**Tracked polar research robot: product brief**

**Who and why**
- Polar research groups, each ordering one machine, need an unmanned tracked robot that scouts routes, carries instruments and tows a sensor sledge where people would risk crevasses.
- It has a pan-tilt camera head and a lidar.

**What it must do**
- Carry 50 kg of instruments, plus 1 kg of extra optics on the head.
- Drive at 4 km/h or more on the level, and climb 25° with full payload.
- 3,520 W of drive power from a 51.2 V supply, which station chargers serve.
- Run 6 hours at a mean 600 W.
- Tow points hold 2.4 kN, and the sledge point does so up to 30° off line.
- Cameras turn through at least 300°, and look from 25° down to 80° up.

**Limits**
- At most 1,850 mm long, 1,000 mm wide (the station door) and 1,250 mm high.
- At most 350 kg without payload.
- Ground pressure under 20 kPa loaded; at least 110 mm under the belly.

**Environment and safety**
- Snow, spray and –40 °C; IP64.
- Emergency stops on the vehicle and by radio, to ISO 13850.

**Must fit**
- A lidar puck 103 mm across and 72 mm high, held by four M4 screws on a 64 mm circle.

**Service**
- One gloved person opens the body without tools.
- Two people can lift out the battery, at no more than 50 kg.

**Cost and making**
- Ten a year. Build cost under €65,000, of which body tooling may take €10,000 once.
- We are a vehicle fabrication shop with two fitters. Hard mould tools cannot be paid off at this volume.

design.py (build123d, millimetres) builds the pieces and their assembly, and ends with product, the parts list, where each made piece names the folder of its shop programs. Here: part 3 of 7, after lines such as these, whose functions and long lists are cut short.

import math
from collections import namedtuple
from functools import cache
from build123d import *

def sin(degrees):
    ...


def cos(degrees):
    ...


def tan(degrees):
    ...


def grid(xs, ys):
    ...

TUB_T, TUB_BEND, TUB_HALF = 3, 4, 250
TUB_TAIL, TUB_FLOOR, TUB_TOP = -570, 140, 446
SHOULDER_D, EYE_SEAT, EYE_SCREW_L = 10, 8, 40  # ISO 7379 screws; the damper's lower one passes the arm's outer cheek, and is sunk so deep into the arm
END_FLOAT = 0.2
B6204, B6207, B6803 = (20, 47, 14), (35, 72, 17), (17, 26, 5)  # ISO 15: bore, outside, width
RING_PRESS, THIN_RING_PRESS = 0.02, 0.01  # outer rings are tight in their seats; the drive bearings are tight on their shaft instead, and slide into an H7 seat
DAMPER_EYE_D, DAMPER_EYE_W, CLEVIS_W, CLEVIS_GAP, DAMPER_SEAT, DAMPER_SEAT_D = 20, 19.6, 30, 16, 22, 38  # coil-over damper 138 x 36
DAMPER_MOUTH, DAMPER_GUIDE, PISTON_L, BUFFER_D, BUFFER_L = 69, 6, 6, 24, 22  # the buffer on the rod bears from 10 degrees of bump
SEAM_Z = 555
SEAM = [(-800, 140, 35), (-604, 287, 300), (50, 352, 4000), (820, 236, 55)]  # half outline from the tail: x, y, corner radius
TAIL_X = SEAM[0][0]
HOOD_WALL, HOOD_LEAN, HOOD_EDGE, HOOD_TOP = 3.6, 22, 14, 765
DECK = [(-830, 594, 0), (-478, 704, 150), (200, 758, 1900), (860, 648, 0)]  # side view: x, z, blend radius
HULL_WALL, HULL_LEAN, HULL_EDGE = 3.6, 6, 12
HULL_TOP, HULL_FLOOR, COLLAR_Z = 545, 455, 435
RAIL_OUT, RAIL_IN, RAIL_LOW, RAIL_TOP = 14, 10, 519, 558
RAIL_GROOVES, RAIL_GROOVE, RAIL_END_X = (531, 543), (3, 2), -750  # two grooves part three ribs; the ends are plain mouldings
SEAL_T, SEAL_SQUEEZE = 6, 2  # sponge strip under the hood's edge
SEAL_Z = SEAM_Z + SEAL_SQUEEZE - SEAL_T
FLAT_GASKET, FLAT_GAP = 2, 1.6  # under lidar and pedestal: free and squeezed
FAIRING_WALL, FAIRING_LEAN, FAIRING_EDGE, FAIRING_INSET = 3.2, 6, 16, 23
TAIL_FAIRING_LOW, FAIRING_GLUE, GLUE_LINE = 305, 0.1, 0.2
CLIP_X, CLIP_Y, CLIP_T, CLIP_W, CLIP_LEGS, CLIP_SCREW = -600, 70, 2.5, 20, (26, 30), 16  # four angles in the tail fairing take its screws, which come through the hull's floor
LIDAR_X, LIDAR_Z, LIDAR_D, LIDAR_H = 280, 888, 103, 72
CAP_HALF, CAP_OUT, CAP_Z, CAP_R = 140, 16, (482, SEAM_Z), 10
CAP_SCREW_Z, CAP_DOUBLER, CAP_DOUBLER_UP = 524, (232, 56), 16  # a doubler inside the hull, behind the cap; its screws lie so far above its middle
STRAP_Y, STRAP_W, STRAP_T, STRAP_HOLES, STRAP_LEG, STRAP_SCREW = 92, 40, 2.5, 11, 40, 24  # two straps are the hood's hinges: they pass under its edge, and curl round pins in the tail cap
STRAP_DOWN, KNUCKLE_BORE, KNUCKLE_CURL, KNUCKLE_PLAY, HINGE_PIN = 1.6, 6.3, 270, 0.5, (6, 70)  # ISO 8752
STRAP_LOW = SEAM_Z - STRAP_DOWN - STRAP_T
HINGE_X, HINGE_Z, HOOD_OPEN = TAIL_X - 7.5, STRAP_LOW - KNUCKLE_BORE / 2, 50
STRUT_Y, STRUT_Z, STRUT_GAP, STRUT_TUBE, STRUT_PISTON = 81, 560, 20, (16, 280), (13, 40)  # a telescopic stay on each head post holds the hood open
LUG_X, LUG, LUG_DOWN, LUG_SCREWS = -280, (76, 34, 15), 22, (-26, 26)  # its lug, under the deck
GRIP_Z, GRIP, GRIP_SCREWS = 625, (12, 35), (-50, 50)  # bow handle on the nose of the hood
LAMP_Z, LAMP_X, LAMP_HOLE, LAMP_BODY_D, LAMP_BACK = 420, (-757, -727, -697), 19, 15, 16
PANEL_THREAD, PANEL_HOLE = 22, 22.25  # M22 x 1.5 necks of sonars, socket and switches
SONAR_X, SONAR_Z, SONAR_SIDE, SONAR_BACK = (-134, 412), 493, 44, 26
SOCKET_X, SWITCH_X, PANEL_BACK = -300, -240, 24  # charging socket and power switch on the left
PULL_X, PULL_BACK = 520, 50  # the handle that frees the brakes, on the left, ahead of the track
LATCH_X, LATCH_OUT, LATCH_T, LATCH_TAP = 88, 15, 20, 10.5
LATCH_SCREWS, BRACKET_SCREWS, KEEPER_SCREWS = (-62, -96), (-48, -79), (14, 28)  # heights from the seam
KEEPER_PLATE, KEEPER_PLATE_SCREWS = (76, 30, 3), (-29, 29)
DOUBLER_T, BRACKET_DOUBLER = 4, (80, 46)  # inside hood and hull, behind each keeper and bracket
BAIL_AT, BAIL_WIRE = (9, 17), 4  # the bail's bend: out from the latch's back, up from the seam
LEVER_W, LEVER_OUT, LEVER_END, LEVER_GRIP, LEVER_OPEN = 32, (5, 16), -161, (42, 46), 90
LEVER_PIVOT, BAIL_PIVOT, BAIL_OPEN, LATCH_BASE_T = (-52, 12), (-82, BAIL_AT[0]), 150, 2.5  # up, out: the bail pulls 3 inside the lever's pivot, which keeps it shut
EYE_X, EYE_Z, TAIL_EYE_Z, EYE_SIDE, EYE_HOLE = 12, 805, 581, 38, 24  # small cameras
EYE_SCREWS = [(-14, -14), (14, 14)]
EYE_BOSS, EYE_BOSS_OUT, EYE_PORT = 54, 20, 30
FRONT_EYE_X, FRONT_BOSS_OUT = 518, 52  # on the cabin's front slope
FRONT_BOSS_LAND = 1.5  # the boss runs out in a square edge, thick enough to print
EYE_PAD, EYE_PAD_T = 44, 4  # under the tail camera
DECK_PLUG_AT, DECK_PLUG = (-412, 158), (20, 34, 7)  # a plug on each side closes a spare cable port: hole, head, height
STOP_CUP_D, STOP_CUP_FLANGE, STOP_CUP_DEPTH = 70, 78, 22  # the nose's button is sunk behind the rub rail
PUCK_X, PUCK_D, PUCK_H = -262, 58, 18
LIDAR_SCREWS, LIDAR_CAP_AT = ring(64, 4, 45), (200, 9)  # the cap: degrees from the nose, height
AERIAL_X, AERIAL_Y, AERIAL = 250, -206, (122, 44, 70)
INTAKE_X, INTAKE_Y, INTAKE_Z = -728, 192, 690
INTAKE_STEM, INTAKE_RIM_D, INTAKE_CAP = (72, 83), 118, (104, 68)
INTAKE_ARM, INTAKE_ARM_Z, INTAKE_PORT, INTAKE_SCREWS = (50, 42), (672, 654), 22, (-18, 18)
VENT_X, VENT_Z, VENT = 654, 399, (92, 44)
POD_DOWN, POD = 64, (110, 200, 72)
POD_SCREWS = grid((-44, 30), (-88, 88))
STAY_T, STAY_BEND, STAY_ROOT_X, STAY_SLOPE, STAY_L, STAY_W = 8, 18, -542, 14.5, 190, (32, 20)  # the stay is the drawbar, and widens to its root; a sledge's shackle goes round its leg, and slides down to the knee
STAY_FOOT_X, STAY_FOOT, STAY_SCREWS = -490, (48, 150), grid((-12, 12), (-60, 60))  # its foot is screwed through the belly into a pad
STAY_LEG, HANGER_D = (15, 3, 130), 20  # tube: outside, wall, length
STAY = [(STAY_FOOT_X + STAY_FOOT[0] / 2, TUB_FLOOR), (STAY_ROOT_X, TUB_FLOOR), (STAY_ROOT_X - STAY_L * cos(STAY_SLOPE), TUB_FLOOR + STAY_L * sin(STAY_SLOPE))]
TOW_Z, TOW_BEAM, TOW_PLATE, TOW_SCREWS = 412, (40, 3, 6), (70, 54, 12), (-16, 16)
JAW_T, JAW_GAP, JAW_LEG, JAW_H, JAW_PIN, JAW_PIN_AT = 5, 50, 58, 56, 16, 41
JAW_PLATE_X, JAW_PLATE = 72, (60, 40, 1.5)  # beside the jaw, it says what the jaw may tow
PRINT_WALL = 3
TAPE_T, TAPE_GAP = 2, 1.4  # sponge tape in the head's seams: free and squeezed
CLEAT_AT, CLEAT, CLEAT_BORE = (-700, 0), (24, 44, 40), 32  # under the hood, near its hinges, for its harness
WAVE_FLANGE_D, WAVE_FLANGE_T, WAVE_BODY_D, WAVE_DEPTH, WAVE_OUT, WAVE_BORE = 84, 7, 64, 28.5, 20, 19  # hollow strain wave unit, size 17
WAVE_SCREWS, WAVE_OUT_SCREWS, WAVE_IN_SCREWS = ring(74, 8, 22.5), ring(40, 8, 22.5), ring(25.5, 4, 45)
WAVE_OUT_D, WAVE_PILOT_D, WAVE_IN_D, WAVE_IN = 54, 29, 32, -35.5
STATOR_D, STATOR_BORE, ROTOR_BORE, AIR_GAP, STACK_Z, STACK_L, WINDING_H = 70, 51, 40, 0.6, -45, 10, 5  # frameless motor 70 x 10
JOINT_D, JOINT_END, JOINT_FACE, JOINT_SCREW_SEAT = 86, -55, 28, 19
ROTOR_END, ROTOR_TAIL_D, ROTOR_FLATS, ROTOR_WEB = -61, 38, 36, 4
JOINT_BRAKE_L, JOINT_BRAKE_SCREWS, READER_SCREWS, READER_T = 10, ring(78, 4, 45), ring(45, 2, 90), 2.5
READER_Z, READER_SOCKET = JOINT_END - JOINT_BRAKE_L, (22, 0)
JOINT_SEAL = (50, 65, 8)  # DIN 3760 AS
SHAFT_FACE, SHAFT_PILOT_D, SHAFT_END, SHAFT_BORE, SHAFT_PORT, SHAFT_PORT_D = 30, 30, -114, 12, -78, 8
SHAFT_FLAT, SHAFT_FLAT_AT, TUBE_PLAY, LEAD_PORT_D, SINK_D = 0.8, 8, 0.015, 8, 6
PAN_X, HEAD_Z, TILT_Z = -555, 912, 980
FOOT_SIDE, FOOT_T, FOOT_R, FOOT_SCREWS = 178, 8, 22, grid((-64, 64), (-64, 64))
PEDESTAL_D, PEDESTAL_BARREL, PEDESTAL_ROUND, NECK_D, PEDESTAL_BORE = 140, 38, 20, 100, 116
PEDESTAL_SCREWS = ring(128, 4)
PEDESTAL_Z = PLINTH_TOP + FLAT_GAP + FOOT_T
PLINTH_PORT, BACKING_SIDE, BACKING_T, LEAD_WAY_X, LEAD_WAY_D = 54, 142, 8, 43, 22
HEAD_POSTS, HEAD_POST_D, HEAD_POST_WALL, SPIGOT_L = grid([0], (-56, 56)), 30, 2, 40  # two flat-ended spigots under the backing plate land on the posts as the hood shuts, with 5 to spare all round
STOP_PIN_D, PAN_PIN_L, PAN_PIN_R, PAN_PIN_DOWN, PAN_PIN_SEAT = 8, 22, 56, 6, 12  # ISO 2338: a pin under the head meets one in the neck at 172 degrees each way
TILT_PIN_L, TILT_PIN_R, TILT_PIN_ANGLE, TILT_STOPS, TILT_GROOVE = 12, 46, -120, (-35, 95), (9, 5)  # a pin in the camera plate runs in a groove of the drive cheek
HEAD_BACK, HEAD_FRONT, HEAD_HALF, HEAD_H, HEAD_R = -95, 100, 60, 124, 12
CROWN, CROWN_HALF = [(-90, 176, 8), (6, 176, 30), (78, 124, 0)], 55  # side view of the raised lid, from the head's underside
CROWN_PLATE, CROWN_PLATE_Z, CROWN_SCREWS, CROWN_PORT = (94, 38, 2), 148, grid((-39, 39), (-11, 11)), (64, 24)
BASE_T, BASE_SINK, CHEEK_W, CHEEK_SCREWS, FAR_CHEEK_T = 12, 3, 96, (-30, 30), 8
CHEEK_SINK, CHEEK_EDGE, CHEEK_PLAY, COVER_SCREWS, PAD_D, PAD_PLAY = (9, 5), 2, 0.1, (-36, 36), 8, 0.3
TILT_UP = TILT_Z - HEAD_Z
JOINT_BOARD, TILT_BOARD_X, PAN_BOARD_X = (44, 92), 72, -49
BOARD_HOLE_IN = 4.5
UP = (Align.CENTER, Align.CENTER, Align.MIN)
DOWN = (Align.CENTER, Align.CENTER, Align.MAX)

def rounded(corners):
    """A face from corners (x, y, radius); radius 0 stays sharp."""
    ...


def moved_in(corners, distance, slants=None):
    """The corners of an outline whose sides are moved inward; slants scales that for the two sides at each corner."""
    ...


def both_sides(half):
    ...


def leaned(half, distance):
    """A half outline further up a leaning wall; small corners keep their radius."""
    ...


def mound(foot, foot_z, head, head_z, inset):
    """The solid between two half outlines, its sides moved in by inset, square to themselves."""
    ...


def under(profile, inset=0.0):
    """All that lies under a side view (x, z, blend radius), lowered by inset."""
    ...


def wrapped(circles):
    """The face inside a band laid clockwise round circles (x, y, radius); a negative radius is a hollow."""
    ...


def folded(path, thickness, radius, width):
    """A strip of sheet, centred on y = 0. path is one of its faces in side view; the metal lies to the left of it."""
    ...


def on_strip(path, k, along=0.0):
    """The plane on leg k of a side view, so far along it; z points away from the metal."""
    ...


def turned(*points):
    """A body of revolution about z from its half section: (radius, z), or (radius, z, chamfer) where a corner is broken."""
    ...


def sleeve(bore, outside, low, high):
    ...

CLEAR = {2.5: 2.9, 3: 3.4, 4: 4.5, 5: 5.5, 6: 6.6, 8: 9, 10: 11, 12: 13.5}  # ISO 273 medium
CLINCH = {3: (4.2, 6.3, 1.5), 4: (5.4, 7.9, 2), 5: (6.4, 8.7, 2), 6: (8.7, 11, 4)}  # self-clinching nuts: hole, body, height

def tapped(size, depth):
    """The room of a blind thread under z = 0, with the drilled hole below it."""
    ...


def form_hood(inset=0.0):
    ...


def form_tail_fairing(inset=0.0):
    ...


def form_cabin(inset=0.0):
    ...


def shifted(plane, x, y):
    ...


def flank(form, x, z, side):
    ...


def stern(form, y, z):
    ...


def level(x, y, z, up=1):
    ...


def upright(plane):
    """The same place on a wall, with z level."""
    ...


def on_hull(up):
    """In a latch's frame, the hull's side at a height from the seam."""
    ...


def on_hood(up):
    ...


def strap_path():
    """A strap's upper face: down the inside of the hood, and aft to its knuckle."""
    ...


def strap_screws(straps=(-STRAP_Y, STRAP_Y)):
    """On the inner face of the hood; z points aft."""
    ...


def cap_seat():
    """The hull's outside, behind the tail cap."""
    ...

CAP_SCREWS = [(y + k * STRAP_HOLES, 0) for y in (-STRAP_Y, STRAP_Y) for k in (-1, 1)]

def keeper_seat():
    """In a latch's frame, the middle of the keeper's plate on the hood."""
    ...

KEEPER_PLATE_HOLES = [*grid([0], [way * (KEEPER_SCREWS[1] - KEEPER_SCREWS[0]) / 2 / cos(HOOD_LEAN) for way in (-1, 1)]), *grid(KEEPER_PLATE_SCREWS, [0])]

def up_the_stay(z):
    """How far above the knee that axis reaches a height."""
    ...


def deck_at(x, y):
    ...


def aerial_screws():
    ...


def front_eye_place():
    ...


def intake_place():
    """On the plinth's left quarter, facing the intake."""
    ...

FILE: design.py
# ======== Fittings of the body
def strap_room(low, wider):
    """Where the hood's straps cross the lip, from a height upward."""
    with BuildPart(mode=Mode.PRIVATE) as notches:
        with Locations(*[(TAIL_X, y, low) for y in (-STRAP_Y, STRAP_Y)]):
            Box(4 * RAIL_IN, STRAP_W + 2 * wider, 20, align=UP)
    return notches.part


def make_rub_rail():
    """Its bead locates the hood, and ends before the hinges; its lip bears the seal. Behind the tail cap only the lip runs on."""
    with BuildPart() as rail:
        add(mound(SEAM, RAIL_LOW, SEAM, RAIL_TOP, -RAIL_OUT))
        fillet(rail.edges().group_by(Axis.Z)[0] + rail.edges().group_by(Axis.Z)[-1], 8)
        width, depth = RAIL_GROOVE
        with BuildPart(mode=Mode.SUBTRACT):
            add([mound(SEAM, z, SEAM, z + width, -RAIL_OUT - 5) for z in RAIL_GROOVES])
            split(bisect_by=Plane.YZ.offset(RAIL_END_X))
            with Locations((RAIL_END_X, 0, SEAM_Z)):
                Box(width / 2, 1000, 120)  # seam of the ends
            add(mound(SEAM, 480, SEAM, 630, depth - RAIL_OUT), mode=Mode.SUBTRACT)
        with Locations((TAIL_X, 0, SEAM_Z)):
            Box(120, 2 * CAP_HALF + 1, 120, mode=Mode.SUBTRACT)
        add(mound(leaned(SEAM, (HULL_TOP - 500) * tan(HULL_LEAN)), 500, SEAM, HULL_TOP, 0), mode=Mode.SUBTRACT)
        add(mound(SEAM, HULL_TOP, SEAM, RAIL_TOP, 0))
        add(mound(SEAM, SEAL_Z, SEAM, RAIL_TOP + 5, -1), mode=Mode.SUBTRACT)
        add([mound(SEAM, 500, SEAM, RAIL_TOP, RAIL_IN), strap_room(SEAL_Z + STRAP_LOW - SEAM_Z, SEAL_T)], mode=Mode.SUBTRACT)
        with Locations((RAIL_END_X, 0, SEAM_Z)):
            Box(120, 1000, 20, align=(Align.MAX, Align.CENTER, Align.MIN), mode=Mode.SUBTRACT)
    return rail.part


def make_hood_seal():
    """Unbroken all round: it dips under the straps."""
    with BuildPart() as seal:
        add(mound(SEAM, SEAL_Z, SEAM, SEAL_Z + SEAL_T, 0))
        add(mound(SEAM, 500, SEAM, RAIL_TOP + 5, RAIL_IN), mode=Mode.SUBTRACT)
        add(strap_room(SEAL_Z - 1, KNUCKLE_PLAY), mode=Mode.SUBTRACT)
        with Locations(*[(TAIL_X + RAIL_IN / 2, y, SEAL_Z + STRAP_LOW - SEAM_Z) for y in (-STRAP_Y, STRAP_Y)]):
            Box(RAIL_IN, STRAP_W + 2 * SEAL_T, SEAL_T, align=UP)
    return seal.part


def hinge_pin_places():
    """At the inner end of each pin; z points outward."""
    return [Plane((HINGE_X, side * (STRAP_Y - HINGE_PIN[1] / 2), HINGE_Z), (1, 0, 0), (0, side, 0)) for side in (-1, 1)]


def make_tail_cap():
    low, high = CAP_Z
    with BuildPart() as cap:
        with Locations((TAIL_X - CAP_OUT, 0, low)):
            Box(46, 2 * CAP_HALF, high - low, align=(Align.MIN, Align.CENTER, Align.MIN))
        fillet(cap.edges() - cap.faces().sort_by(Axis.X)[-1].edges(), CAP_R)
        add(mound(leaned(SEAM, (HULL_TOP - 470) * tan(HULL_LEAN)), 470, leaned(SEAM, (HULL_TOP - 560) * tan(HULL_LEAN)), 560, -0.05), mode=Mode.SUBTRACT)
        with Locations((TAIL_X - CAP_OUT, 0, (low + high) / 2 - 6)):
            Box(2, 210, 30, mode=Mode.SUBTRACT)  # field for the name
        with Locations((TAIL_X - CAP_OUT + 4, 0, low + 8)), Locations((0, -34, 0), (0, 34, 0)):
            Box(30, 64, HINGE_Z - low - 18, align=(Align.MIN, Align.CENTER, Align.MIN), mode=Mode.SUBTRACT)
        room = KNUCKLE_BORE / 2 + STRAP_T + KNUCKLE_PLAY
        with Locations(*[(HINGE_X - room, y, HINGE_Z - room) for y in (-STRAP_Y, STRAP_Y)]):
            Box(30, STRAP_W + 2 * KNUCKLE_PLAY, 30, align=(Align.MIN, Align.CENTER, Align.MIN), mode=Mode.SUBTRACT)
        add([plane * sleeve(0, HINGE_PIN[0], 0, CAP_HALF) for plane in hinge_pin_places()], mode=Mode.SUBTRACT)  # the rub rail's ends shut the pins in
        add([shifted(cap_seat(), *at) * sleeve(0, 3.8, -1, 13) for at in CAP_SCREWS], mode=Mode.SUBTRACT)
    return cap.part


@cache
def make_hood_strap():
    with BuildPart() as strap:
        add(folded(strap_path(), STRAP_T, STRAP_T, STRAP_W))
        with BuildSketch(Plane((HINGE_X, 0, STRAP_LOW + STRAP_T / 2), (0, 1, 0), (-1, 0, 0))):
            Rectangle(STRAP_W, STRAP_T)
        revolve(axis=Axis((HINGE_X, 0, HINGE_Z), (0, -1, 0)), revolution_arc=KNUCKLE_CURL)
        with Locations(*strap_screws([0])):
            Hole(CLINCH[5][0] / 2, STRAP_T)
    return strap.part


def lug_eye():
    """Where a stay meets its lug, on the centre plane."""
    return deck_at(LUG_X, 0).offset(-HOOD_WALL - LUG_DOWN).origin


def strut_at(turn):
    """A stay's length and slope while the hood is open so far."""
    hinge = Vector(HINGE_X, HINGE_Z)
    reach = hinge + (Vector(lug_eye().X, lug_eye().Z) - hinge).rotate(Axis.Z, turn) - Vector(PAN_X, STRUT_Z)
    return reach.length, math.degrees(math.atan2(reach.Y, reach.X))


def strut_end(*stem):
    """An eye at the origin, and a stem along z."""
    with BuildPart(mode=Mode.PRIVATE) as end:
        Cylinder(DAMPER_EYE_D / 2, STRUT_GAP - 2 * END_FLOAT, rotation=(0, 90, 0))
        add(turned((0, 0), *stem))
        with Locations(Rot(0, 90, 0)):
            Hole((SHOULDER_D + 0.1) / 2)
    return end.part


@cache
def make_hood_stay_tube():
    (diameter, mouth), (piston, length) = STRUT_TUBE, STRUT_PISTON
    guide = mouth - DAMPER_GUIDE
    floor = guide - strut_at(HOOD_OPEN)[0] + strut_at(0)[0] - length - 5
    return strut_end((diameter / 2, 0), (diameter / 2, mouth), (5.05, mouth), (5.05, guide), (piston / 2 + 0.05, guide), (piston / 2 + 0.05, floor), (0, floor))


@cache
def make_hood_stay_rod():
    """Its slider meets the tube's guide, and latches there, when the hood is wide open."""
    (piston, length), top = STRUT_PISTON, strut_at(HOOD_OPEN)[0] - STRUT_TUBE[1] + DAMPER_GUIDE
    return strut_end((5, 0), (5, top), (piston / 2, top), (piston / 2, top + length), (0, top + length))


@cache
def make_hood_lug():
    """z = 0 is the deck's underside."""
    length, depth, thickness = LUG
    with BuildPart() as lug:
        with BuildSketch(Plane.XZ):
            add(rounded([(-length / 2, 0, 1), (length / 2, 0, 1), (length / 2, -18, 3), (12, -depth, 12), (-12, -depth, 12), (-length / 2, -18, 3)]))
            with Locations((0, -LUG_DOWN)):
                Circle(8 / 2, mode=Mode.SUBTRACT)  # M8
        extrude(amount=thickness / 2, both=True)
        with Locations(*grid(LUG_SCREWS, [0])):
            add(tapped(5, 10), mode=Mode.SUBTRACT)
    return lug.part


def make_hood_handle():
    (bar, height), (left, right) = GRIP, GRIP_SCREWS
    with BuildPart() as handle:
        with BuildLine(Plane.XZ) as bow_line:
            FilletPolyline((left, 0), (left, height - bar / 2), (right, height - bar / 2), (right, 0), radius=bar + 2)
        with BuildSketch(), Locations((left, 0)):
            Circle(bar / 2)
        sweep(path=bow_line.line)
        with Locations(*grid(GRIP_SCREWS, [0])):
            Cylinder(6 / 2, 12, align=UP, mode=Mode.SUBTRACT)  # M6
    return handle.part


def clip_path():
    top, side = CLIP_LEGS
    return [(top, 0), (0, 0), (side * sin(FAIRING_LEAN), -side * cos(FAIRING_LEAN))]


@cache
def make_fairing_clip():
    with BuildPart() as clip:
        add(folded(clip_path(), CLIP_T, CLIP_T, CLIP_W))
        with Locations((CLIP_SCREW, 0)):
            Hole(CLINCH[5][0] / 2, CLIP_T)
    return clip.part


def screw_plate(length, width, thickness, holes):
    with BuildPart(mode=Mode.PRIVATE) as plate:
        with BuildSketch():
            RectangleRounded(length, width, 6)
            with Locations(*holes):
                Circle(CLEAR[5] / 2, mode=Mode.SUBTRACT)
        extrude(amount=thickness)
    return plate.part


def make_cap_doubler():
    return screw_plate(*CAP_DOUBLER, DOUBLER_T, [(x, CAP_DOUBLER_UP) for x, _ in CAP_SCREWS])


def latch_piece(corners, holes):
    """Cut from plate, in a latch's frame; corners are (out, up, radius)."""
    with BuildPart(mode=Mode.PRIVATE) as block:
        with BuildSketch(Plane.ZY):
            add(rounded(corners))
        extrude(amount=LATCH_T / 2, both=True)
        add([place * tapped(5, LATCH_TAP) for place in holes], mode=Mode.SUBTRACT)
    return block.part


def keeper_holes():
    return [keeper_seat() * Pos(*at, KEEPER_PLATE[2]) * Rot(180, 0, 0) for at in KEEPER_PLATE_HOLES[:2]]


def bracket_holes():
    return [on_hull(up) * Rot(180, 0, 0) for up in BRACKET_SCREWS] + [Pos(0, up, LATCH_OUT) for up in LATCH_SCREWS]


@cache
def make_latch_keeper():
    bail, seat = LATCH_OUT + BAIL_AT[0], BAIL_AT[1] - BAIL_WIRE / 2 - END_FLOAT  # the hood's seal presses the seat up against the bail
    low, high = [(on_hood(up).position.Z + KEEPER_PLATE[2] / cos(HOOD_LEAN), up, 1) for up in (5, 37)]
    return latch_piece([low, (bail + 10, 5, 5), (bail + 10, seat + 9, 2), (bail + 3, seat + 9, 2), (bail + 3, seat, 2), (bail - 5, seat, 2), (8, 41, 6), high], keeper_holes())


@cache
def make_keeper_plate():
    return screw_plate(*KEEPER_PLATE, KEEPER_PLATE_HOLES)


@cache
def make_keeper_doubler():
    return screw_plate(*KEEPER_PLATE[:2], DOUBLER_T, KEEPER_PLATE_HOLES)


@cache
def make_bracket_doubler():
    reach = (BRACKET_SCREWS[0] - BRACKET_SCREWS[1]) / 2 / cos(HULL_LEAN)
    return screw_plate(*BRACKET_DOUBLER, DOUBLER_T, grid([0], (-reach, reach)))


@cache
def make_latch_bracket():
    return latch_piece([(on_hull(-38).position.Z, -38, 1), (LATCH_OUT, -38, 2), (LATCH_OUT, -106, 2), (on_hull(-106).position.Z, -106, 6)], bracket_holes())


@cache
def make_latch_base():
    """Two ears carry the lever's rivet; the shut lever lies on the lip at its foot."""
    (up, out), foot = LEVER_PIVOT, LATCH_SCREWS[1] - 10
    with BuildPart() as base:
        with Locations((0, foot, 0)):
            Box(LEVER_W, up + 10 - foot, LATCH_BASE_T, align=(Align.CENTER, Align.MIN, Align.MIN))
            Box(LEVER_W, LATCH_BASE_T, LEVER_OUT[0], align=(Align.CENTER, Align.MIN, Align.MIN))
        with GridLocations(LEVER_W - 10.4, 0, 2, 1), Locations((0, up)):
            Box(2, 12, out + 5, align=UP)
        with Locations((0, up, out)):
            Cylinder(BAIL_WIRE / 2, LEVER_W, rotation=(0, 90, 0))
        with Locations(*grid([0], LATCH_SCREWS)):
            Hole(CLEAR[5] / 2)
    return base.part

@cache
def make_latch_lever():
    """An open frame that widens to its grip; its heels meet the base when it stands straight out."""
    (up, out), (low, high), (wide, long) = LEVER_PIVOT, LEVER_OUT, LEVER_GRIP
    heel = up + out - LATCH_BASE_T
    with BuildPart() as lever:
        with BuildSketch(Plane.XY.offset(low)):
            for inset, mode in ((0, Mode.ADD), (4, Mode.SUBTRACT)):
                with Locations((0, LEVER_END + long / 2)):
                    RectangleRounded(wide - 2 * inset, long - 2 * inset, 14 - inset, mode=mode)
                    Rectangle(LEVER_W - 2 * inset, heel - LEVER_END - long / 2, align=(Align.CENTER, Align.MIN), mode=mode)
        extrude(amount=high - low)
        with BuildSketch(Plane.YZ):
            Polygon((up + 2, low), (heel, low), (heel, high - 1.5), align=None)
        extrude(amount=LEVER_W, both=True, mode=Mode.SUBTRACT)
        with Locations(*[Location((0, *pivot), (0, 90, 0)) for pivot in (LEVER_PIVOT, BAIL_PIVOT)]):
            Hole((BAIL_WIRE + 0.1) / 2)
    return lever.part


@cache
def make_latch_bail():
    (out, up), half, foot = BAIL_AT, LEVER_W / 2 + BAIL_WIRE / 2 + 0.5, BAIL_PIVOT[0]
    with BuildPart() as bail:
        with BuildLine(Plane.XY.offset(out)) as wire:
            FilletPolyline((-half, foot - 3), (-half, up), (half, up), (half, foot - 3), radius=6)
        with BuildSketch(Plane((-half, foot - 3, out), z_dir=(0, 1, 0))):
            Circle(BAIL_WIRE / 2)
        sweep(path=wire.line)
        with Locations((0, foot, out)), GridLocations(2 * half - 6, 0, 2, 1):
            Cylinder(BAIL_WIRE / 2 - 0.05, 6, rotation=(0, 90, 0))  # its ends turn in the lever
    return bail.part


@cache
def make_marker_lamp():
    return turned((0, 7.5), (6, 6.9), (10.5, 4.5), (11.5, 3), (LAMP_BODY_D / 2, 3), (LAMP_BODY_D / 2, -LAMP_BACK, 2), (0, -LAMP_BACK))


@cache
def make_sonar():
    with BuildPart() as sonar:
        with BuildSketch():
            RectangleRounded(SONAR_SIDE, SONAR_SIDE, 3)
        extrude(amount=5)
        add(turned((0, 2), (9, 2), (16, 5), (0, 5)), mode=Mode.SUBTRACT)
        Cylinder(PANEL_THREAD / 2, SONAR_BACK, align=DOWN)
    return sonar.part


@cache
def make_charge_socket():
    return turned((0, 16), (15, 16, 2), (15, 3), (18, 3), (18, 0), (PANEL_THREAD / 2, 0), (PANEL_THREAD / 2, -PANEL_BACK), (0, -PANEL_BACK))


@cache
def make_switch_body():
    return turned((0, -2), (9, -2), (9, 2), (12.5, 2, 1), (12.5, 0), (PANEL_THREAD / 2, 0), (PANEL_THREAD / 2, -PANEL_BACK), (0, -PANEL_BACK))


@cache
def make_switch_button():
    return turned((0, -2), (8.9, -2), (8.9, 3, 0.5), (0, 3))


def make_release_handle():
    """T-handle and barrel of the twin Bowden control: pulled and turned, it locks out."""
    with BuildPart() as handle:
        add(turned((0, 20), (5, 20), (5, 4), (15, 4, 1), (15, 0), (PANEL_THREAD / 2, 0), (PANEL_THREAD / 2, -PANEL_BACK), (9, -PANEL_BACK), (9, -PULL_BACK), (0, -PULL_BACK)))
        with Locations((0, 0, 26)):
            Cylinder(7, 64, rotation=(0, 90, 0))
    return handle.part


@cache
def make_deck_plug():
    hole, head, height = DECK_PLUG
    return turned((0, height), (head / 4, height - 1), (head / 2, 1.5), (head / 2, 0), (hole / 2 - 0.1, 0), (hole / 2 - 0.1, -HOOD_WALL - 3, 1), (0, -HOOD_WALL - 3))


@cache
def make_small_camera():
    with BuildPart() as camera:
        with BuildSketch():
            RectangleRounded(EYE_SIDE, EYE_SIDE, 4)
        extrude(amount=2.5)
        add(turned((0, 9), (7, 9), (7, 11), (13, 11, 2), (13, 0), (EYE_HOLE / 2 - 0.3, 0), (EYE_HOLE / 2 - 0.3, -14), (0, -14)))
        with Locations(*EYE_SCREWS):
            Hole(3.2 / 2)
    return camera.part


def boss_face(wall, out):
    """A boss's upright face, in the frame of the cabin's wall."""
    return Rot(math.degrees(math.asin(wall.z_dir.Z)), 0, 0) * Pos(0, 0, out)


def eye_boss_face():
    return boss_face(flank(form_cabin, EYE_X, EYE_Z, -1), EYE_BOSS_OUT)


def front_boss_face():
    return boss_face(front_eye_place(), FRONT_BOSS_OUT)


def eye_boss(face, depth, glue):
    with BuildPart(mode=Mode.PRIVATE) as boss:
        with BuildSketch(Plane(face)):
            RectangleRounded(EYE_BOSS, EYE_BOSS, 8)
        extrude(amount=-depth, taper=-5)
        fillet(boss.faces().sort_by(Axis((0, 0, 0), Plane(face).z_dir))[-1].edges(), 3)
        split(bisect_by=Plane.XY.offset(glue))
        with Locations(face):
            Hole(EYE_HOLE / 2, depth)
            with Locations(*EYE_SCREWS):
                Hole(2.3 / 2, 9)
    return boss.part


@cache
def make_camera_boss():
    return eye_boss(eye_boss_face(), 45, GLUE_LINE)


def make_front_boss():
    with BuildPart() as boss:
        add(eye_boss(front_boss_face(), 125, FAIRING_GLUE + FRONT_BOSS_LAND))
        extrude(boss.faces().filter_by(Plane.XY), amount=FRONT_BOSS_LAND)
    return boss.part


def make_camera_pad():
    with BuildPart() as pad:
        with BuildSketch():
            RectangleRounded(EYE_PAD, EYE_PAD, 5)
        extrude(amount=EYE_PAD_T)
        fillet(pad.edges().group_by(Axis.Z)[-1], 1.5)
        Hole(EYE_HOLE / 2)
        with Locations(*EYE_SCREWS):
            Hole(CLEAR[3] / 2)
    return pad.part


def make_satellite_antenna():
    with BuildPart() as puck:
        add(turned((0, 0), (PUCK_D / 2, 0), (PUCK_D / 2, PUCK_H), (0, PUCK_H)))
        fillet(puck.edges().group_by(Axis.Z)[-1], 12)
        Cylinder(4, 12, align=DOWN)
    return puck.part


LIDAR_BAND = (19, 57)


def make_lidar_base():
    with BuildPart() as base:
        add(turned((0, 0), (LIDAR_D / 2, 0, 1), (LIDAR_D / 2, LIDAR_BAND[0]), (40, LIDAR_BAND[0]), (40, LIDAR_BAND[1]), (LIDAR_D / 2, LIDAR_BAND[1]), (LIDAR_D / 2, LIDAR_H - 2, 3), (0, LIDAR_H)))
        Cylinder(6, 14, align=DOWN)  # plug
        with Locations(*LIDAR_SCREWS):
            Cylinder(4 / 2, 9, align=UP, mode=Mode.SUBTRACT)
    return base.part


def make_lidar_gasket():
    with BuildPart() as gasket:
        with BuildSketch():
            Circle(LIDAR_D / 2 - 1)
            Circle(10, mode=Mode.SUBTRACT)
            with Locations(*LIDAR_SCREWS):
                Circle(CLEAR[4] / 2, mode=Mode.SUBTRACT)
        extrude(amount=FLAT_GASKET)
    return gasket.part


def make_lidar_window():
    return sleeve(80, LIDAR_D - 1, *LIDAR_BAND)


def make_lidar_cap():
    """Over the spare socket in the lidar's foot."""
    return turned((0, 0), (6, 0), (6, 5, 1), (0, 5))


def make_aerial_cover():
    length, width, height = AERIAL
    with BuildPart() as cover:
        with BuildSketch(level(AERIAL_X, AERIAL_Y, 735)):
            RectangleRounded(length, width, 18)
        extrude(amount=height + 12)
        fillet(cover.edges().group_by(Axis.Z)[-1], 6)
        with BuildSketch(level(AERIAL_X, AERIAL_Y, 757)):
            RectangleRounded(length + 6, width + 6, 21)  # drip lip
        extrude(amount=3)
        with BuildSketch(level(AERIAL_X, AERIAL_Y, 735)):
            RectangleRounded(length - 40, width - 2 * PRINT_WALL, 4)
        extrude(amount=height + 12 - PRINT_WALL, mode=Mode.SUBTRACT)
        add(under(DECK), mode=Mode.SUBTRACT)
        add([plane * sleeve(0, 3.3, -2, 14) for plane in aerial_screws()], mode=Mode.SUBTRACT)
    return cover.part


def make_aerial():
    with BuildPart() as aerial:
        Box(56, 16, 44, align=UP)
    return aerial.part


def make_intake_body():
    (stem, drop), wall = INTAKE_STEM, intake_place()
    arm = upright(wall)
    with BuildPart() as body:
        with Locations((INTAKE_X, INTAKE_Y, INTAKE_Z)):
            add(turned((0, -drop), (stem / 2, -drop, 6), (stem / 2, -8), (INTAKE_RIM_D / 2, -8, 2), (INTAKE_RIM_D / 2, 0, 2), (stem / 2, 0), (stem / 2, 45), (0, 45)))
        with BuildPart():  # the arm to the plinth
            with BuildSketch(wall.offset(0.2)):
                RectangleRounded(*INTAKE_ARM, 8)
            with BuildSketch(Plane((INTAKE_X, INTAKE_Y, INTAKE_ARM_Z[1]), arm.x_dir, arm.z_dir)):
                RectangleRounded(*INTAKE_ARM, 8)
            loft(ruled=True)
        with BuildPart(mode=Mode.SUBTRACT):
            with BuildSketch(wall.offset(0.1)):
                Circle(INTAKE_PORT / 2)
            with BuildSketch(Plane((INTAKE_X, INTAKE_Y, INTAKE_ARM_Z[1]), arm.x_dir, arm.z_dir)):
                Circle(INTAKE_PORT / 2 + 4)
            loft(ruled=True)
        add(form_hood(-0.5), mode=Mode.SUBTRACT)
        with Locations((INTAKE_X, INTAKE_Y, INTAKE_Z)):
            add(sleeve(0, stem - 2 * PRINT_WALL, 32 - drop, 46), mode=Mode.SUBTRACT)
            with Locations((-12, 22)):
                Hole(2.5, drop)  # drain
            with PolarLocations(stem / 2 + 6.5, 12):
                Cylinder(4.5, 8, align=DOWN, mode=Mode.SUBTRACT)  # air enters under the cap
        add([shifted(wall, x, 0) * sleeve(0, 3.3, 0, 14) for x in INTAKE_SCREWS], mode=Mode.SUBTRACT)
    return body.part


def make_intake_cap():
    diameter, height = INTAKE_CAP
    with BuildPart() as cap:
        Cylinder(diameter / 2, height, align=UP)
        fillet(cap.edges().group_by(Axis.Z)[-1], 7)
        Cylinder(diameter / 2 - 4, height - PRINT_WALL, align=UP, mode=Mode.SUBTRACT)
    return cap.part


@cache
def make_intake_membrane():
    return sleeve(0, INTAKE_PORT + 5, 0, 0.5)


def make_cleat():
    length, width, height = CLEAT
    with BuildPart() as cleat:
        Box(length, width, height, align=DOWN)
        fillet(cleat.edges().filter_by(Axis.X).group_by(Axis.Z)[0], 18)
        with Locations(Location((0, 0, -height / 2), (0, 90, 0))):
            Hole(CLEAT_BORE / 2)
    return cleat.part


@cache
def make_vent_grille():
    length, height = VENT
    with BuildPart() as grille:
        with BuildSketch():
            RectangleRounded(length, height, 16)
        extrude(amount=5, taper=20)
        with GridLocations(0, 8, 1, 3):
            Box(length - 28, 4, 12, mode=Mode.SUBTRACT)
    return grille.part


def make_tail_pod():
    """Snow shield over the breather; x runs down the tub's tail."""
    length, width, depth = POD
    with BuildPart() as pod:
        for inset, mode in ((0, Mode.ADD), (PRINT_WALL, Mode.SUBTRACT)):
            with BuildSketch(Plane.XZ):
                add(rounded([(inset - length / 2, -inset, 0), (length / 2 - inset, -inset, 0), (length / 2 - inset, depth - inset, 60 - inset), (inset - length / 2, depth - inset, 8 - inset)]))
            extrude(amount=width / 2 - inset, both=True, mode=mode)
        for x, y in POD_SCREWS:
            with Locations((x, math.copysign(width / 2 - 10, y), 0)):
                Box(12, 20 - PRINT_WALL, 18, align=UP)
        with Locations(*POD_SCREWS):
            Cylinder(3.3 / 2, 14, align=UP, mode=Mode.SUBTRACT)
        with Locations((length / 2, 0, 0)):
            Box(12, 30, 8, mode=Mode.SUBTRACT)  # air and melt water
    return pod.part


def make_breather():
    return turned((0, 7), (8.5, 7, 1.5), (8.5, 0), (6, 0), (6, -TUB_T - 4, 1), (0, -TUB_T - 4))


def make_tail_stay():
    (root, tip), (start, _), (length, width), neck = STAY_W, STAY[0], STAY_FOOT, 6
    bend = [(STAY_ROOT_X + neck, TUB_FLOOR), STAY[1], (STAY_ROOT_X - neck * cos(STAY_SLOPE), TUB_FLOOR + neck * sin(STAY_SLOPE))]
    with BuildPart() as stay:
        add(folded(bend, STAY_T, STAY_BEND, root))
        with BuildSketch(Plane.XY.offset(TUB_FLOOR)):
            add(rounded(both_sides([(bend[0][0], root / 2, 0), (start - length, root / 2, 20), (start - length, width / 2, 10), (start, width / 2, 10)])))
            with Locations((STAY_FOOT_X, 0)), Locations(*STAY_SCREWS):
                Circle(CLEAR[8] / 2, mode=Mode.SUBTRACT)
        with BuildSketch(on_strip(STAY, 1, neck)):
            Rectangle(root / 2, root, align=(Align.MIN, Align.CENTER))
            add(wrapped([(root / 2, 0, root / 2), (STAY_L - neck, 0, tip / 2)]))
            with Locations((STAY_L - neck, 0)):
                Circle(CLEAR[8] / 2, mode=Mode.SUBTRACT)
        extrude(amount=-STAY_T)
    return stay.part


def make_stay_leg():
    outside, wall, length = STAY_LEG
    with BuildPart() as leg:
        add(sleeve(outside - 2 * wall, outside, 0, length))
    return leg.part


HANGER_L = up_the_stay(TOW_Z - TOW_BEAM[0] / 2) - STAY_LEG[2]


def make_stay_hanger():
    """In line with the stay's leg; its top is mitred to the tow beam."""
    with BuildPart() as hanger:
        Cylinder(HANGER_D / 2, 2 * HANGER_L, align=UP)
        split(bisect_by=Plane((0, 0, HANGER_L), z_dir=(sin(STAY_SLOPE), 0, cos(STAY_SLOPE))), keep=Keep.BOTTOM)
        with Locations(Rot(180, 0, 0)):
            add(tapped(8, 16), mode=Mode.SUBTRACT)
    return hanger.part


def tow_face():
    """The tail fairing's outside, where the jaw sits."""
    return stern(form_tail_fairing, 0, TOW_Z)


def make_tow_beam():
    side, wall, radius = TOW_BEAM
    with BuildPart() as beam:
        with BuildSketch(Plane.YZ.offset(TUB_TAIL)), Locations((0, TOW_Z)):
            RectangleRounded(side, side, radius)
            RectangleRounded(side - 2 * wall, side - 2 * wall, radius - wall, mode=Mode.SUBTRACT)
        extrude(amount=-220)
        split(bisect_by=tow_face().offset(-FAIRING_WALL - TOW_PLATE[2]), keep=Keep.BOTTOM)
    return beam.part


@cache
def make_tow_plate():
    with BuildPart() as plate:
        with BuildSketch():
            RectangleRounded(TOW_PLATE[1], TOW_PLATE[0], 6)
            with Locations(*grid([0], TOW_SCREWS)):
                Circle(8 / 2, mode=Mode.SUBTRACT)  # M8
        extrude(amount=TOW_PLATE[2])
    return plate.part


JAW = [(-JAW_GAP / 2 - JAW_T, JAW_LEG), (-JAW_GAP / 2 - JAW_T, 0), (JAW_GAP / 2 + JAW_T, 0), (JAW_GAP / 2 + JAW_T, JAW_LEG)]


def make_tow_jaw():
    with BuildPart() as jaw:
        add(folded(JAW, JAW_T, JAW_T + 1, JAW_H))
        chamfer(jaw.edges().filter_by(Axis.X).group_by(Axis.Z)[-1], 10)
        with Locations(*grid([0], TOW_SCREWS)):
            Hole(CLEAR[8] / 2)
        with Locations(Location((0, 0, JAW_PIN_AT), (0, 90, 0))):
            Hole(JAW_PIN / 2 + 0.25)
    return jaw.part


def make_jaw_plate():
    length, height, thickness = JAW_PLATE
    with BuildPart() as plate:
        with BuildSketch():
            RectangleRounded(length, height, 4)
        extrude(amount=thickness)
    return plate.part


def make_tow_pin():
    """Detent pin with its pull ring; z = 0 is under the head."""
    grip = JAW_GAP + 2 * JAW_T
    with BuildPart() as pin:
        add(turned((0, 12), (11, 12, 1.5), (11, 0), (JAW_PIN / 2, 0), (JAW_PIN / 2, -grip - 12, 2), (0, -grip - 12)))
        with Locations(Location((0, -14, 24), (0, 90, 0))):
            Torus(21, 2)
        with Locations((JAW_PIN / 2 - 1.8, 0, -grip - 2.5)):
            Sphere(3)  # sprung ball
    return pin.part


def make_stop_body():
    """22 mm emergency stop: collar, threaded neck and two contact blocks."""
    with BuildPart() as body:
        add(turned((0, 11), (14.75, 11, 1), (14.75, 0), (PANEL_THREAD / 2, 0), (PANEL_THREAD / 2, -13), (10.5, -13), (10.5, -47), (0, -47)))
    return body.part


def make_stop_head():
    with BuildPart() as head:
        add(turned((0, 11), (9, 11), (9, 20), (20, 22), (20, 39), (0, 39)))
        fillet(head.edges().group_by(Axis.Z)[-1], 8)
    return head.part


def make_stop_cup():
    """z = 0 is the hood's outside. It leans with the hood, and its mouth flares, so that water runs out."""
    outer, floor = STOP_CUP_D / 2, -STOP_CUP_DEPTH
    with BuildPart() as cup:
        add(turned((STOP_CUP_FLANGE / 2, 0), (STOP_CUP_FLANGE / 2, PRINT_WALL, 1), (outer - 2, PRINT_WALL), (outer - 14, floor), (PANEL_HOLE / 2, floor), (PANEL_HOLE / 2, floor - PRINT_WALL),
                   (outer - 12, floor - PRINT_WALL), (outer, -HOOD_WALL), (outer, 0)))
    return cup.part


@cache
def make_panel_nut():
    return sleeve(PANEL_THREAD, 29, -6, 0)


# ======== Servo joint
@cache
def make_wave_housing():
    with BuildPart() as case:
        add(turned((12.45, -WAVE_DEPTH), (WAVE_BODY_D / 2, -WAVE_DEPTH, 0.8), (WAVE_BODY_D / 2, 0), (WAVE_FLANGE_D / 2, 0), (WAVE_FLANGE_D / 2, WAVE_FLANGE_T), (WAVE_BODY_D / 2, WAVE_FLANGE_T),
                   (WAVE_BODY_D / 2, WAVE_OUT - 1, 0.8), (WAVE_OUT_D / 2 + 0.45, WAVE_OUT - 1), (WAVE_OUT_D / 2 + 0.45, 2), (12.45, 2)))
        with Locations(*WAVE_SCREWS):
            Hole(3.5 / 2)
    return case.part


@cache
def make_wave_output():
    with BuildPart() as disc:
        add(turned((12.45, 2.3), (WAVE_OUT_D / 2, 2.3, 0.5), (WAVE_OUT_D / 2, WAVE_OUT, 0.5), (WAVE_PILOT_D / 2, WAVE_OUT), (WAVE_PILOT_D / 2, WAVE_OUT - 2.5), (12.45, WAVE_OUT - 2.5)))
        with Locations((0, 0, WAVE_OUT)), Locations(*WAVE_OUT_SCREWS):
            Hole(3 / 2, 7)
    return disc.part


@cache
def make_wave_input():
    with BuildPart() as shaft:
        add(turned((WAVE_BORE / 2, WAVE_IN), (WAVE_IN_D / 2, WAVE_IN), (WAVE_IN_D / 2, -WAVE_DEPTH - 0.4), (12, -WAVE_DEPTH - 0.4), (12, WAVE_OUT - 3), (WAVE_BORE / 2, WAVE_OUT - 3)))
        with Locations((0, 0, WAVE_IN)), Locations(*WAVE_IN_SCREWS):
            Cylinder(3 / 2, 5, align=UP, mode=Mode.SUBTRACT)
    return shaft.part


@cache
def make_stator():
    inner, outer, low, high = STATOR_BORE / 2 + 1.3, STATOR_D / 2 - 2, STACK_Z, STACK_Z + STACK_L
    with BuildPart() as stator:
        add(sleeve(STATOR_BORE, STATOR_D, low, high))
        with Locations((0, 0, low)), PolarLocations(STATOR_BORE / 2, 18):
            Box(2.4, 1.2, STACK_L, align=UP, mode=Mode.SUBTRACT)
        add(turned((inner, low - WINDING_H, 1.5), (outer, low - WINDING_H, 1.5), (outer, high + WINDING_H, 1.5), (inner, high + WINDING_H, 1.5)))  # windings
        add(sleeve(2 * inner + 3, 2 * outer - 3, low - WINDING_H - 1.6, low - WINDING_H))  # board with three Hall sensors
    return stator.part


@cache
def make_magnet_rotor():
    outer = STATOR_BORE / 2 - AIR_GAP
    with BuildPart() as rotor:
        add(sleeve(ROTOR_BORE, 2 * outer, STACK_Z - 2, STACK_Z + STACK_L + 2))
        with Locations((0, 0, STACK_Z - 2)), PolarLocations(outer, 20):
            Box(4, 0.5, STACK_L + 4, align=UP, mode=Mode.SUBTRACT)
    return rotor.part


LEAD_PORT = Location((JOINT_D / 2, 0, JOINT_END + 5.5), (0, 90, 0))


@cache
def make_joint_housing():
    seat, shoulder = STATOR_D / 2 + 0.025, STACK_Z + STACK_L
    with BuildPart() as housing:
        add(turned((WAVE_BODY_D / 2, 0, 0.5), (JOINT_D / 2, 0, 0.5), (JOINT_D / 2, JOINT_END, 0.5), (seat, JOINT_END, 0.5), (seat, shoulder), (STATOR_D / 2 - 1, shoulder), (STATOR_D / 2 - 1, -WAVE_DEPTH), (WAVE_BODY_D / 2, -WAVE_DEPTH)))
        with Locations(*WAVE_SCREWS):
            add(tapped(3, 8), mode=Mode.SUBTRACT)
        with Locations(*[Location((x, y, JOINT_END), (180, 0, 0)) for x, y in JOINT_BRAKE_SCREWS]):
            add(tapped(3, 8), mode=Mode.SUBTRACT)
        with Locations(LEAD_PORT):
            Hole(LEAD_PORT_D / 2, 10)
    return housing.part


@cache
def make_rotor_hub():
    top, shoulder, seat, web = -WAVE_DEPTH - 1, STACK_Z + STACK_L + 2, ROTOR_BORE / 2 - 0.015, WAVE_IN - ROTOR_WEB
    with BuildPart() as hub:
        add(turned((WAVE_IN_D / 2, top, 0.3), (22, top, 0.5), (22, shoulder), (seat, shoulder), (seat, STACK_Z - 3, 0.5), (ROTOR_TAIL_D / 2, STACK_Z - 3), (ROTOR_TAIL_D / 2, ROTOR_END, 0.3),
                   (WAVE_IN_D / 2, ROTOR_END), (WAVE_IN_D / 2, web), (WAVE_BORE / 2, web), (WAVE_BORE / 2, WAVE_IN), (WAVE_IN_D / 2, WAVE_IN)))
        with Locations((0, 0, web)), Locations(*WAVE_IN_SCREWS):
            Cylinder(CLEAR[3] / 2, ROTOR_WEB, align=UP, mode=Mode.SUBTRACT)
        with Locations((0, 0, ROTOR_END)), PolarLocations(ROTOR_FLATS / 2 + 2, 2):
            Box(4, 30, JOINT_END + 1 - ROTOR_END, align=UP, mode=Mode.SUBTRACT)  # flats for the brake disc
    return hub.part


@cache
def make_joint_brake():
    with BuildPart() as brake:
        add(turned((20, JOINT_END), (JOINT_D / 2, JOINT_END), (JOINT_D / 2, READER_Z, 0.5), (20, READER_Z), (20, JOINT_END - 4.6), (34, JOINT_END - 4.6), (34, JOINT_END - 1.4), (20, JOINT_END - 1.4)))
        with Locations(*JOINT_BRAKE_SCREWS):
            Hole(CLEAR[3] / 2)
        with Locations((0, 0, READER_Z)), Locations(*READER_SCREWS):
            Cylinder(2.5 / 2, 4.5, align=UP, mode=Mode.SUBTRACT)
    return brake.part


@cache
def make_joint_brake_disc():
    with BuildPart() as disc:
        with BuildSketch(Plane.XY.offset(JOINT_END - 4.5)):
            Circle(33)
            with BuildSketch(mode=Mode.SUBTRACT):
                Circle(ROTOR_TAIL_D / 2 + 0.05)
                Rectangle(ROTOR_FLATS + 0.1, 40, mode=Mode.INTERSECT)
        extrude(amount=3)
    return disc.part


@cache
def make_encoder_reader():
    with BuildPart() as reader:
        add(sleeve(22, 54, READER_Z - READER_T, READER_Z))
        with Locations(*READER_SCREWS):
            Hole(CLEAR[2.5] / 2)
        with Locations((*READER_SOCKET, READER_Z - READER_T)):
            Box(6, 12, 4, align=DOWN)  # socket
    return reader.part


@cache
def make_encoder_ring():
    top = READER_Z - READER_T - 0.25
    return turned((B6803[0] / 2, top), (14.5, top), (14.5, top - 2), (11, top - 2), (11, top - 5), (B6803[0] / 2, top - 5))


CABLE_PORT = Location((B6803[0] / 2 - TUBE_PLAY, 0, SHAFT_PORT), (0, 90, 0))


@cache
def make_port_sleeve():
    return sleeve(SHAFT_PORT_D - 1, SHAFT_PORT_D - 0.1, (SHAFT_BORE - B6803[0]) / 2, 2)


@cache
def make_output_shaft():
    hub, tube, pilot = JOINT_SEAL[0] / 2, B6803[0] / 2 - TUBE_PLAY, SHAFT_PILOT_D / 2 - 0.02
    with BuildPart() as shaft:
        add(turned((SHAFT_BORE / 2, SHAFT_END, 0.8), (tube, SHAFT_END, 0.5), (tube, WAVE_OUT - 2), (WAVE_PILOT_D / 2 - 0.02, WAVE_OUT - 2, 0.3), (WAVE_PILOT_D / 2 - 0.02, WAVE_OUT), (hub, WAVE_OUT, 0.6), (hub, SHAFT_FACE, 0.6),
                   (pilot, SHAFT_FACE), (pilot, SHAFT_FACE + 4, 0.5), (SHAFT_BORE / 2, SHAFT_FACE + 4, 1.5)))
        with Locations((0, 0, SHAFT_FACE)), Locations(*WAVE_OUT_SCREWS):
            Hole(CLEAR[3] / 2, SHAFT_FACE - WAVE_OUT)
        with Locations(CABLE_PORT):
            Hole(SHAFT_PORT_D / 2, tube)
        with Locations((tube - SHAFT_FLAT, 0, SHAFT_END + SHAFT_FLAT_AT)):
            Box(2, 12, 8, align=(Align.MIN, Align.CENTER, Align.CENTER), mode=Mode.SUBTRACT)
    return shaft.part


def joint_seat():
    """What is cut from the wall that carries a joint: pilot, seal seat and eight sunk screws."""
    pilot, seal, step = WAVE_BODY_D / 2, JOINT_SEAL[1] / 2, JOINT_FACE - JOINT_SEAL[2]
    with BuildPart(mode=Mode.PRIVATE) as room:
        add(turned((0, WAVE_FLANGE_T), (pilot, WAVE_FLANGE_T), (pilot, step), (seal, step), (seal, JOINT_FACE - 0.5), (seal + 0.5, JOINT_FACE), (0, JOINT_FACE)))
        with Locations(*WAVE_SCREWS):
            add(turned((0, WAVE_FLANGE_T), (CLEAR[3] / 2, WAVE_FLANGE_T), (CLEAR[3] / 2, JOINT_SCREW_SEAT), (SINK_D / 2, JOINT_SCREW_SEAT), (SINK_D / 2, JOINT_FACE), (0, JOINT_FACE)))
    return room.part


# ======== Pedestal
PAN_SEAT = HEAD_Z - SHAFT_FACE
NECK_PIN = Location((NECK_D / 2, 0, PAN_SEAT + JOINT_FACE - PEDESTAL_Z - PAN_PIN_DOWN), (0, 90, 0))


def make_pedestal():
    top, web, room = PAN_SEAT + JOINT_FACE - PEDESTAL_Z, PAN_SEAT + WAVE_FLANGE_T - PEDESTAL_Z, JOINT_D / 2 + 1
    shoulder = PEDESTAL_BARREL + PEDESTAL_ROUND
    with BuildPart() as pedestal:
        with BuildSketch(Plane.XZ):
            add(rounded([(PEDESTAL_BORE / 2, 0, 0), (PEDESTAL_D / 2, 0, 0), (PEDESTAL_D / 2, shoulder - 6, PEDESTAL_ROUND), (NECK_D / 2, shoulder + 4, 3), (NECK_D / 2, top, 1), (0, top, 0), (0, web, 0),
                         (room, web, 0), (room, shoulder - 6, 0), (PEDESTAL_BORE / 2, PEDESTAL_BARREL, 0)]))
        revolve(axis=Axis.Z)
        with Locations((0, 0, PAN_SEAT - PEDESTAL_Z)):
            add(joint_seat(), mode=Mode.SUBTRACT)
        with Locations(*[Location((x, y, 0), (180, 0, 0)) for x, y in PEDESTAL_SCREWS]):
            add(tapped(5, 11), mode=Mode.SUBTRACT)
        with Locations(NECK_PIN):
            add(turned((0, 0), (STOP_PIN_D / 2, 0), (STOP_PIN_D / 2, -PAN_PIN_SEAT), (0, -PAN_PIN_SEAT - STOP_PIN_D / 2 / tan(59))), mode=Mode.SUBTRACT)
    return pedestal.part


def make_pedestal_foot():
    with BuildPart() as foot:
        with BuildSketch():
            RectangleRounded(FOOT_SIDE, FOOT_SIDE, FOOT_R)
            Circle(PEDESTAL_BORE / 2 - 4, mode=Mode.SUBTRACT)
            with Locations(*FOOT_SCREWS):
                Circle(CLEAR[6] / 2, mode=Mode.SUBTRACT)
        extrude(amount=FOOT_T)
        with Locations(*[Location((x, y, 0), (180, 0, 0)) for x, y in PEDESTAL_SCREWS]):
            CounterSinkHole(CLEAR[5] / 2, 5.6, counter_sink_angle=90)
    return foot.part


def make_foot_gasket():
    with BuildPart() as gasket:
        with BuildSketch():
            RectangleRounded(BACKING_SIDE + 8, BACKING_SIDE + 8, 11)
            Circle(PEDESTAL_BORE / 2 - 3, mode=Mode.SUBTRACT)
            with Locations(*FOOT_SCREWS):
                Circle(CLEAR[6] / 2, mode=Mode.SUBTRACT)
        extrude(amount=FLAT_GASKET)
    return gasket.part


def board_holes(size):
    return grid(*[(BOARD_HOLE_IN - side / 2, side / 2 - BOARD_HOLE_IN) for side in size])


def make_backing_plate():
    with BuildPart() as plate:
        with BuildSketch():
            RectangleRounded(BACKING_SIDE, BACKING_SIDE, 11)
            Circle(PLINTH_PORT / 2, mode=Mode.SUBTRACT)
            SlotCenterPoint((LEAD_WAY_X / 2, 0), (LEAD_WAY_X, 0), LEAD_WAY_D, mode=Mode.SUBTRACT)
            with Locations(*FOOT_SCREWS):
                Circle(6 / 2, mode=Mode.SUBTRACT)  # M6
            with Locations((PAN_BOARD_X, 0)), Locations(*board_holes(JOINT_BOARD)):
                Circle(3 / 2, mode=Mode.SUBTRACT)  # M3
        extrude(amount=-BACKING_T)
        with Locations(*HEAD_POSTS):
            CounterSinkHole(CLEAR[6] / 2, 1.12 * 6, counter_sink_angle=90)
    return plate.part


@cache
def make_head_spigot():
    with BuildPart() as spigot:
        add(turned((0, -SPIGOT_L), (HEAD_POST_D / 2, -SPIGOT_L, 0.5), (HEAD_POST_D / 2, 0, 0.5), (0, 0)))
        add(tapped(6, 15), mode=Mode.SUBTRACT)
    return spigot.part


# ======== Head; the origin is on the pan axis, at its underside
TILT_JOINT = Plane((0, JOINT_FACE - HEAD_HALF, TILT_UP), (1, 0, 0), (0, -1, 0)).location
DRIVE_CHEEK_T = JOINT_FACE - WAVE_FLANGE_T


def cheek_screws(side):
    thickness = DRIVE_CHEEK_T if side < 0 else FAR_CHEEK_T
    return [Plane((x, side * (HEAD_HALF - thickness), BASE_T / 2), z_dir=(0, side, 0)) for x in CHEEK_SCREWS]


def cover_screws():
    return [Plane((x, y, BASE_T / 2), z_dir=(x, 0, 0)) for x in (HEAD_BACK, HEAD_FRONT) for y in COVER_SCREWS]


def make_head_base():
    """The cheeks fill its two notches, and are bedded in sealant."""
    inset = PRINT_WALL + TAPE_GAP
    back, front, half, notch = HEAD_BACK + inset, HEAD_FRONT - inset, HEAD_HALF - inset, CHEEK_W / 2 + CHEEK_PLAY
    near, far, corner = DRIVE_CHEEK_T - HEAD_HALF, HEAD_HALF - FAR_CHEEK_T, HEAD_R - inset
    with BuildPart() as base:
        with BuildSketch():
            add(rounded([(back, -half, corner), (back, half, corner), (-notch, half, 0.3), (-notch, far, 3.2), (notch, far, 3.2), (notch, half, 0.3), (front, half, corner), (front, -half, corner),
                         (notch, -half, 0.3), (notch, near, 3.2), (-notch, near, 3.2), (-notch, -half, 0.3)]))
            Circle(SHAFT_PILOT_D / 2, mode=Mode.SUBTRACT)
            with Locations(*WAVE_OUT_SCREWS):
                Circle(CLEAR[3] / 2, mode=Mode.SUBTRACT)
            with Locations((TILT_BOARD_X, 0)), Locations(*board_holes(JOINT_BOARD)):
                Circle(3 / 2, mode=Mode.SUBTRACT)  # M3
            with Locations((-PAN_PIN_R, 0)):
                Circle(STOP_PIN_D / 2, mode=Mode.SUBTRACT)
        extrude(amount=BASE_T)
        with Locations((0, 0, BASE_T)), Locations(*WAVE_OUT_SCREWS):
            Hole(SINK_D / 2, BASE_SINK)
        add([plane * tapped(5, 10) for side in (-1, 1) for plane in cheek_screws(side)] + [plane.offset(-inset) * tapped(4, 9) for plane in cover_screws()], mode=Mode.SUBTRACT)
    return base.part


def cheek_outline(grow=0.0):
    """About the tilt axis."""
    half = CHEEK_W / 2 + grow
    with BuildSketch(mode=Mode.PRIVATE) as outline:
        Circle(half)
        Rectangle(2 * half, TILT_UP + grow, align=(Align.CENTER, Align.MAX))
    return outline.face()


def cheek(low, high, room):
    with BuildPart(mode=Mode.PRIVATE) as plate:
        with BuildSketch(Plane.XY.offset(low)):
            add(cheek_outline())
        extrude(amount=high - low)
        chamfer(plate.edges().group_by(Axis.Z)[0], CHEEK_EDGE)  # clears the round corners of the base's notch
        add(room, mode=Mode.SUBTRACT)
        with Locations(*[(x, BASE_T / 2 - TILT_UP, high) for x in CHEEK_SCREWS]):
            CounterBoreHole(CLEAR[5] / 2, CHEEK_SINK[0] / 2, CHEEK_SINK[1])
    return plate.part


def stop_groove():
    start, end = [TILT_PIN_ANGLE + stop for stop in TILT_STOPS]
    with BuildSketch(mode=Mode.PRIVATE) as groove:
        SlotArc(Edge.make_circle(TILT_PIN_R, start_angle=start, end_angle=end), TILT_GROOVE[0])
    return groove.face()


@cache
def make_drive_cheek():
    with BuildPart() as plate:
        add(cheek(WAVE_FLANGE_T, JOINT_FACE, joint_seat()))
        with BuildSketch(Plane.XY.offset(JOINT_FACE)):
            add(stop_groove())
        extrude(amount=-TILT_GROOVE[1], mode=Mode.SUBTRACT)
    return plate.part


def make_bearing_cheek():
    seat, step = (B6803[1] - THIN_RING_PRESS) / 2, FAR_CHEEK_T - B6803[2]
    return cheek(0, FAR_CHEEK_T, turned((0, 0), (seat - 1.5, 0), (seat - 1.5, step), (seat, step), (seat, FAR_CHEEK_T - 0.5), (seat + 0.5, FAR_CHEEK_T), (0, FAR_CHEEK_T)))


def head_form(inset):
    (back, top, _), *slope = CROWN
    with BuildPart(mode=Mode.PRIVATE) as body:
        with BuildSketch(Plane.XY.offset(-inset)), Locations(((HEAD_BACK + HEAD_FRONT) / 2, 0)):
            RectangleRounded(HEAD_FRONT - HEAD_BACK - 2 * inset, 2 * (HEAD_HALF - inset), HEAD_R - inset)
        extrude(amount=HEAD_H)
        fillet(body.edges().group_by(Axis.Z)[-1], 4 - inset)
        with BuildPart() as crown:
            with BuildSketch(Plane.XZ):
                add(rounded(moved_in([(back, HEAD_H - 20, 0), *CROWN, (slope[-1][0], HEAD_H - 20, 0)], inset)))
            extrude(amount=CROWN_HALF - inset, both=True)
            fillet([edge for edge in crown.edges() if abs(edge.center().Y) > 1 and edge.bounding_box().max.Z > HEAD_H + 5], 7 - inset)
    return body.part


def make_head_cover():
    with BuildPart() as cover:
        add(head_form(0))
        add(head_form(PRINT_WALL), mode=Mode.SUBTRACT)
        with BuildSketch(Plane.XZ), Locations((0, TILT_UP)):
            add(cheek_outline(TAPE_GAP))
        extrude(amount=HEAD_HALF, both=True, mode=Mode.SUBTRACT)
        with Locations(*cover_screws()):
            add(sleeve(0, PAD_D, PAD_PLAY - TAPE_GAP - PRINT_WALL, -1))  # the screw clamps this pad, not the tape
            Hole(CLEAR[4] / 2, PRINT_WALL + TAPE_GAP)
        with BuildSketch(crown_back()):
            RectangleRounded(*CROWN_PORT, 5)
        extrude(amount=-PRINT_WALL, mode=Mode.SUBTRACT)
        with Locations(crown_back()), Locations(*CROWN_SCREWS):
            add(sleeve(0, PAD_D, -11, -1))
            Hole(2.3 / 2, 9)
    return cover.part


def crown_back():
    return Plane((CROWN[0][0], 0, CROWN_PLATE_Z), (0, -1, 0), (-1, 0, 0))


def make_crown_plate():
    with BuildPart() as plate:
        with BuildSketch():
            RectangleRounded(*CROWN_PLATE[:2], 4)
        extrude(amount=CROWN_PLATE[2])
        with Locations(*CROWN_SCREWS):
            Hole(CLEAR[3] / 2)
    return plate.part


def tape_band(back, front, half, radius, width):
    """Tape round the inside of a cover's rim."""
    with BuildPart(mode=Mode.PRIVATE) as band:
        with BuildSketch(), Locations(((back + front) / 2, 0)):
            for inset, mode in ((PRINT_WALL, Mode.ADD), (PRINT_WALL + TAPE_T, Mode.SUBTRACT)):
                RectangleRounded(front - back - 2 * inset, 2 * (half - inset), radius - inset, mode=mode)
        extrude(amount=width)
    return band.part


def make_head_tape():
    """Round the base, and over both cheeks."""
    with BuildPart() as tape:
        add(tape_band(HEAD_BACK, HEAD_FRONT, HEAD_HALF, HEAD_R, BASE_T))
        for y in (-HEAD_HALF, HEAD_HALF - PRINT_WALL - TAPE_T):
            with BuildSketch(Plane.XZ.offset(-y)), Locations((0, TILT_UP)):
                add(cheek_outline(TAPE_GAP))
            extrude(amount=-PRINT_WALL - TAPE_T)
        with BuildSketch(Plane.XZ), Locations((0, TILT_UP), (0, TILT_UP - BASE_T)):
            add(cheek_outline(TAPE_GAP - TAPE_T))
        extrude(amount=HEAD_HALF, both=True, mode=Mode.SUBTRACT)
        split(bisect_by=Plane.XY)
        with Locations(*cover_screws()):
            Hole(PAD_D / 2, PRINT_WALL + TAPE_T)
    return tape.part
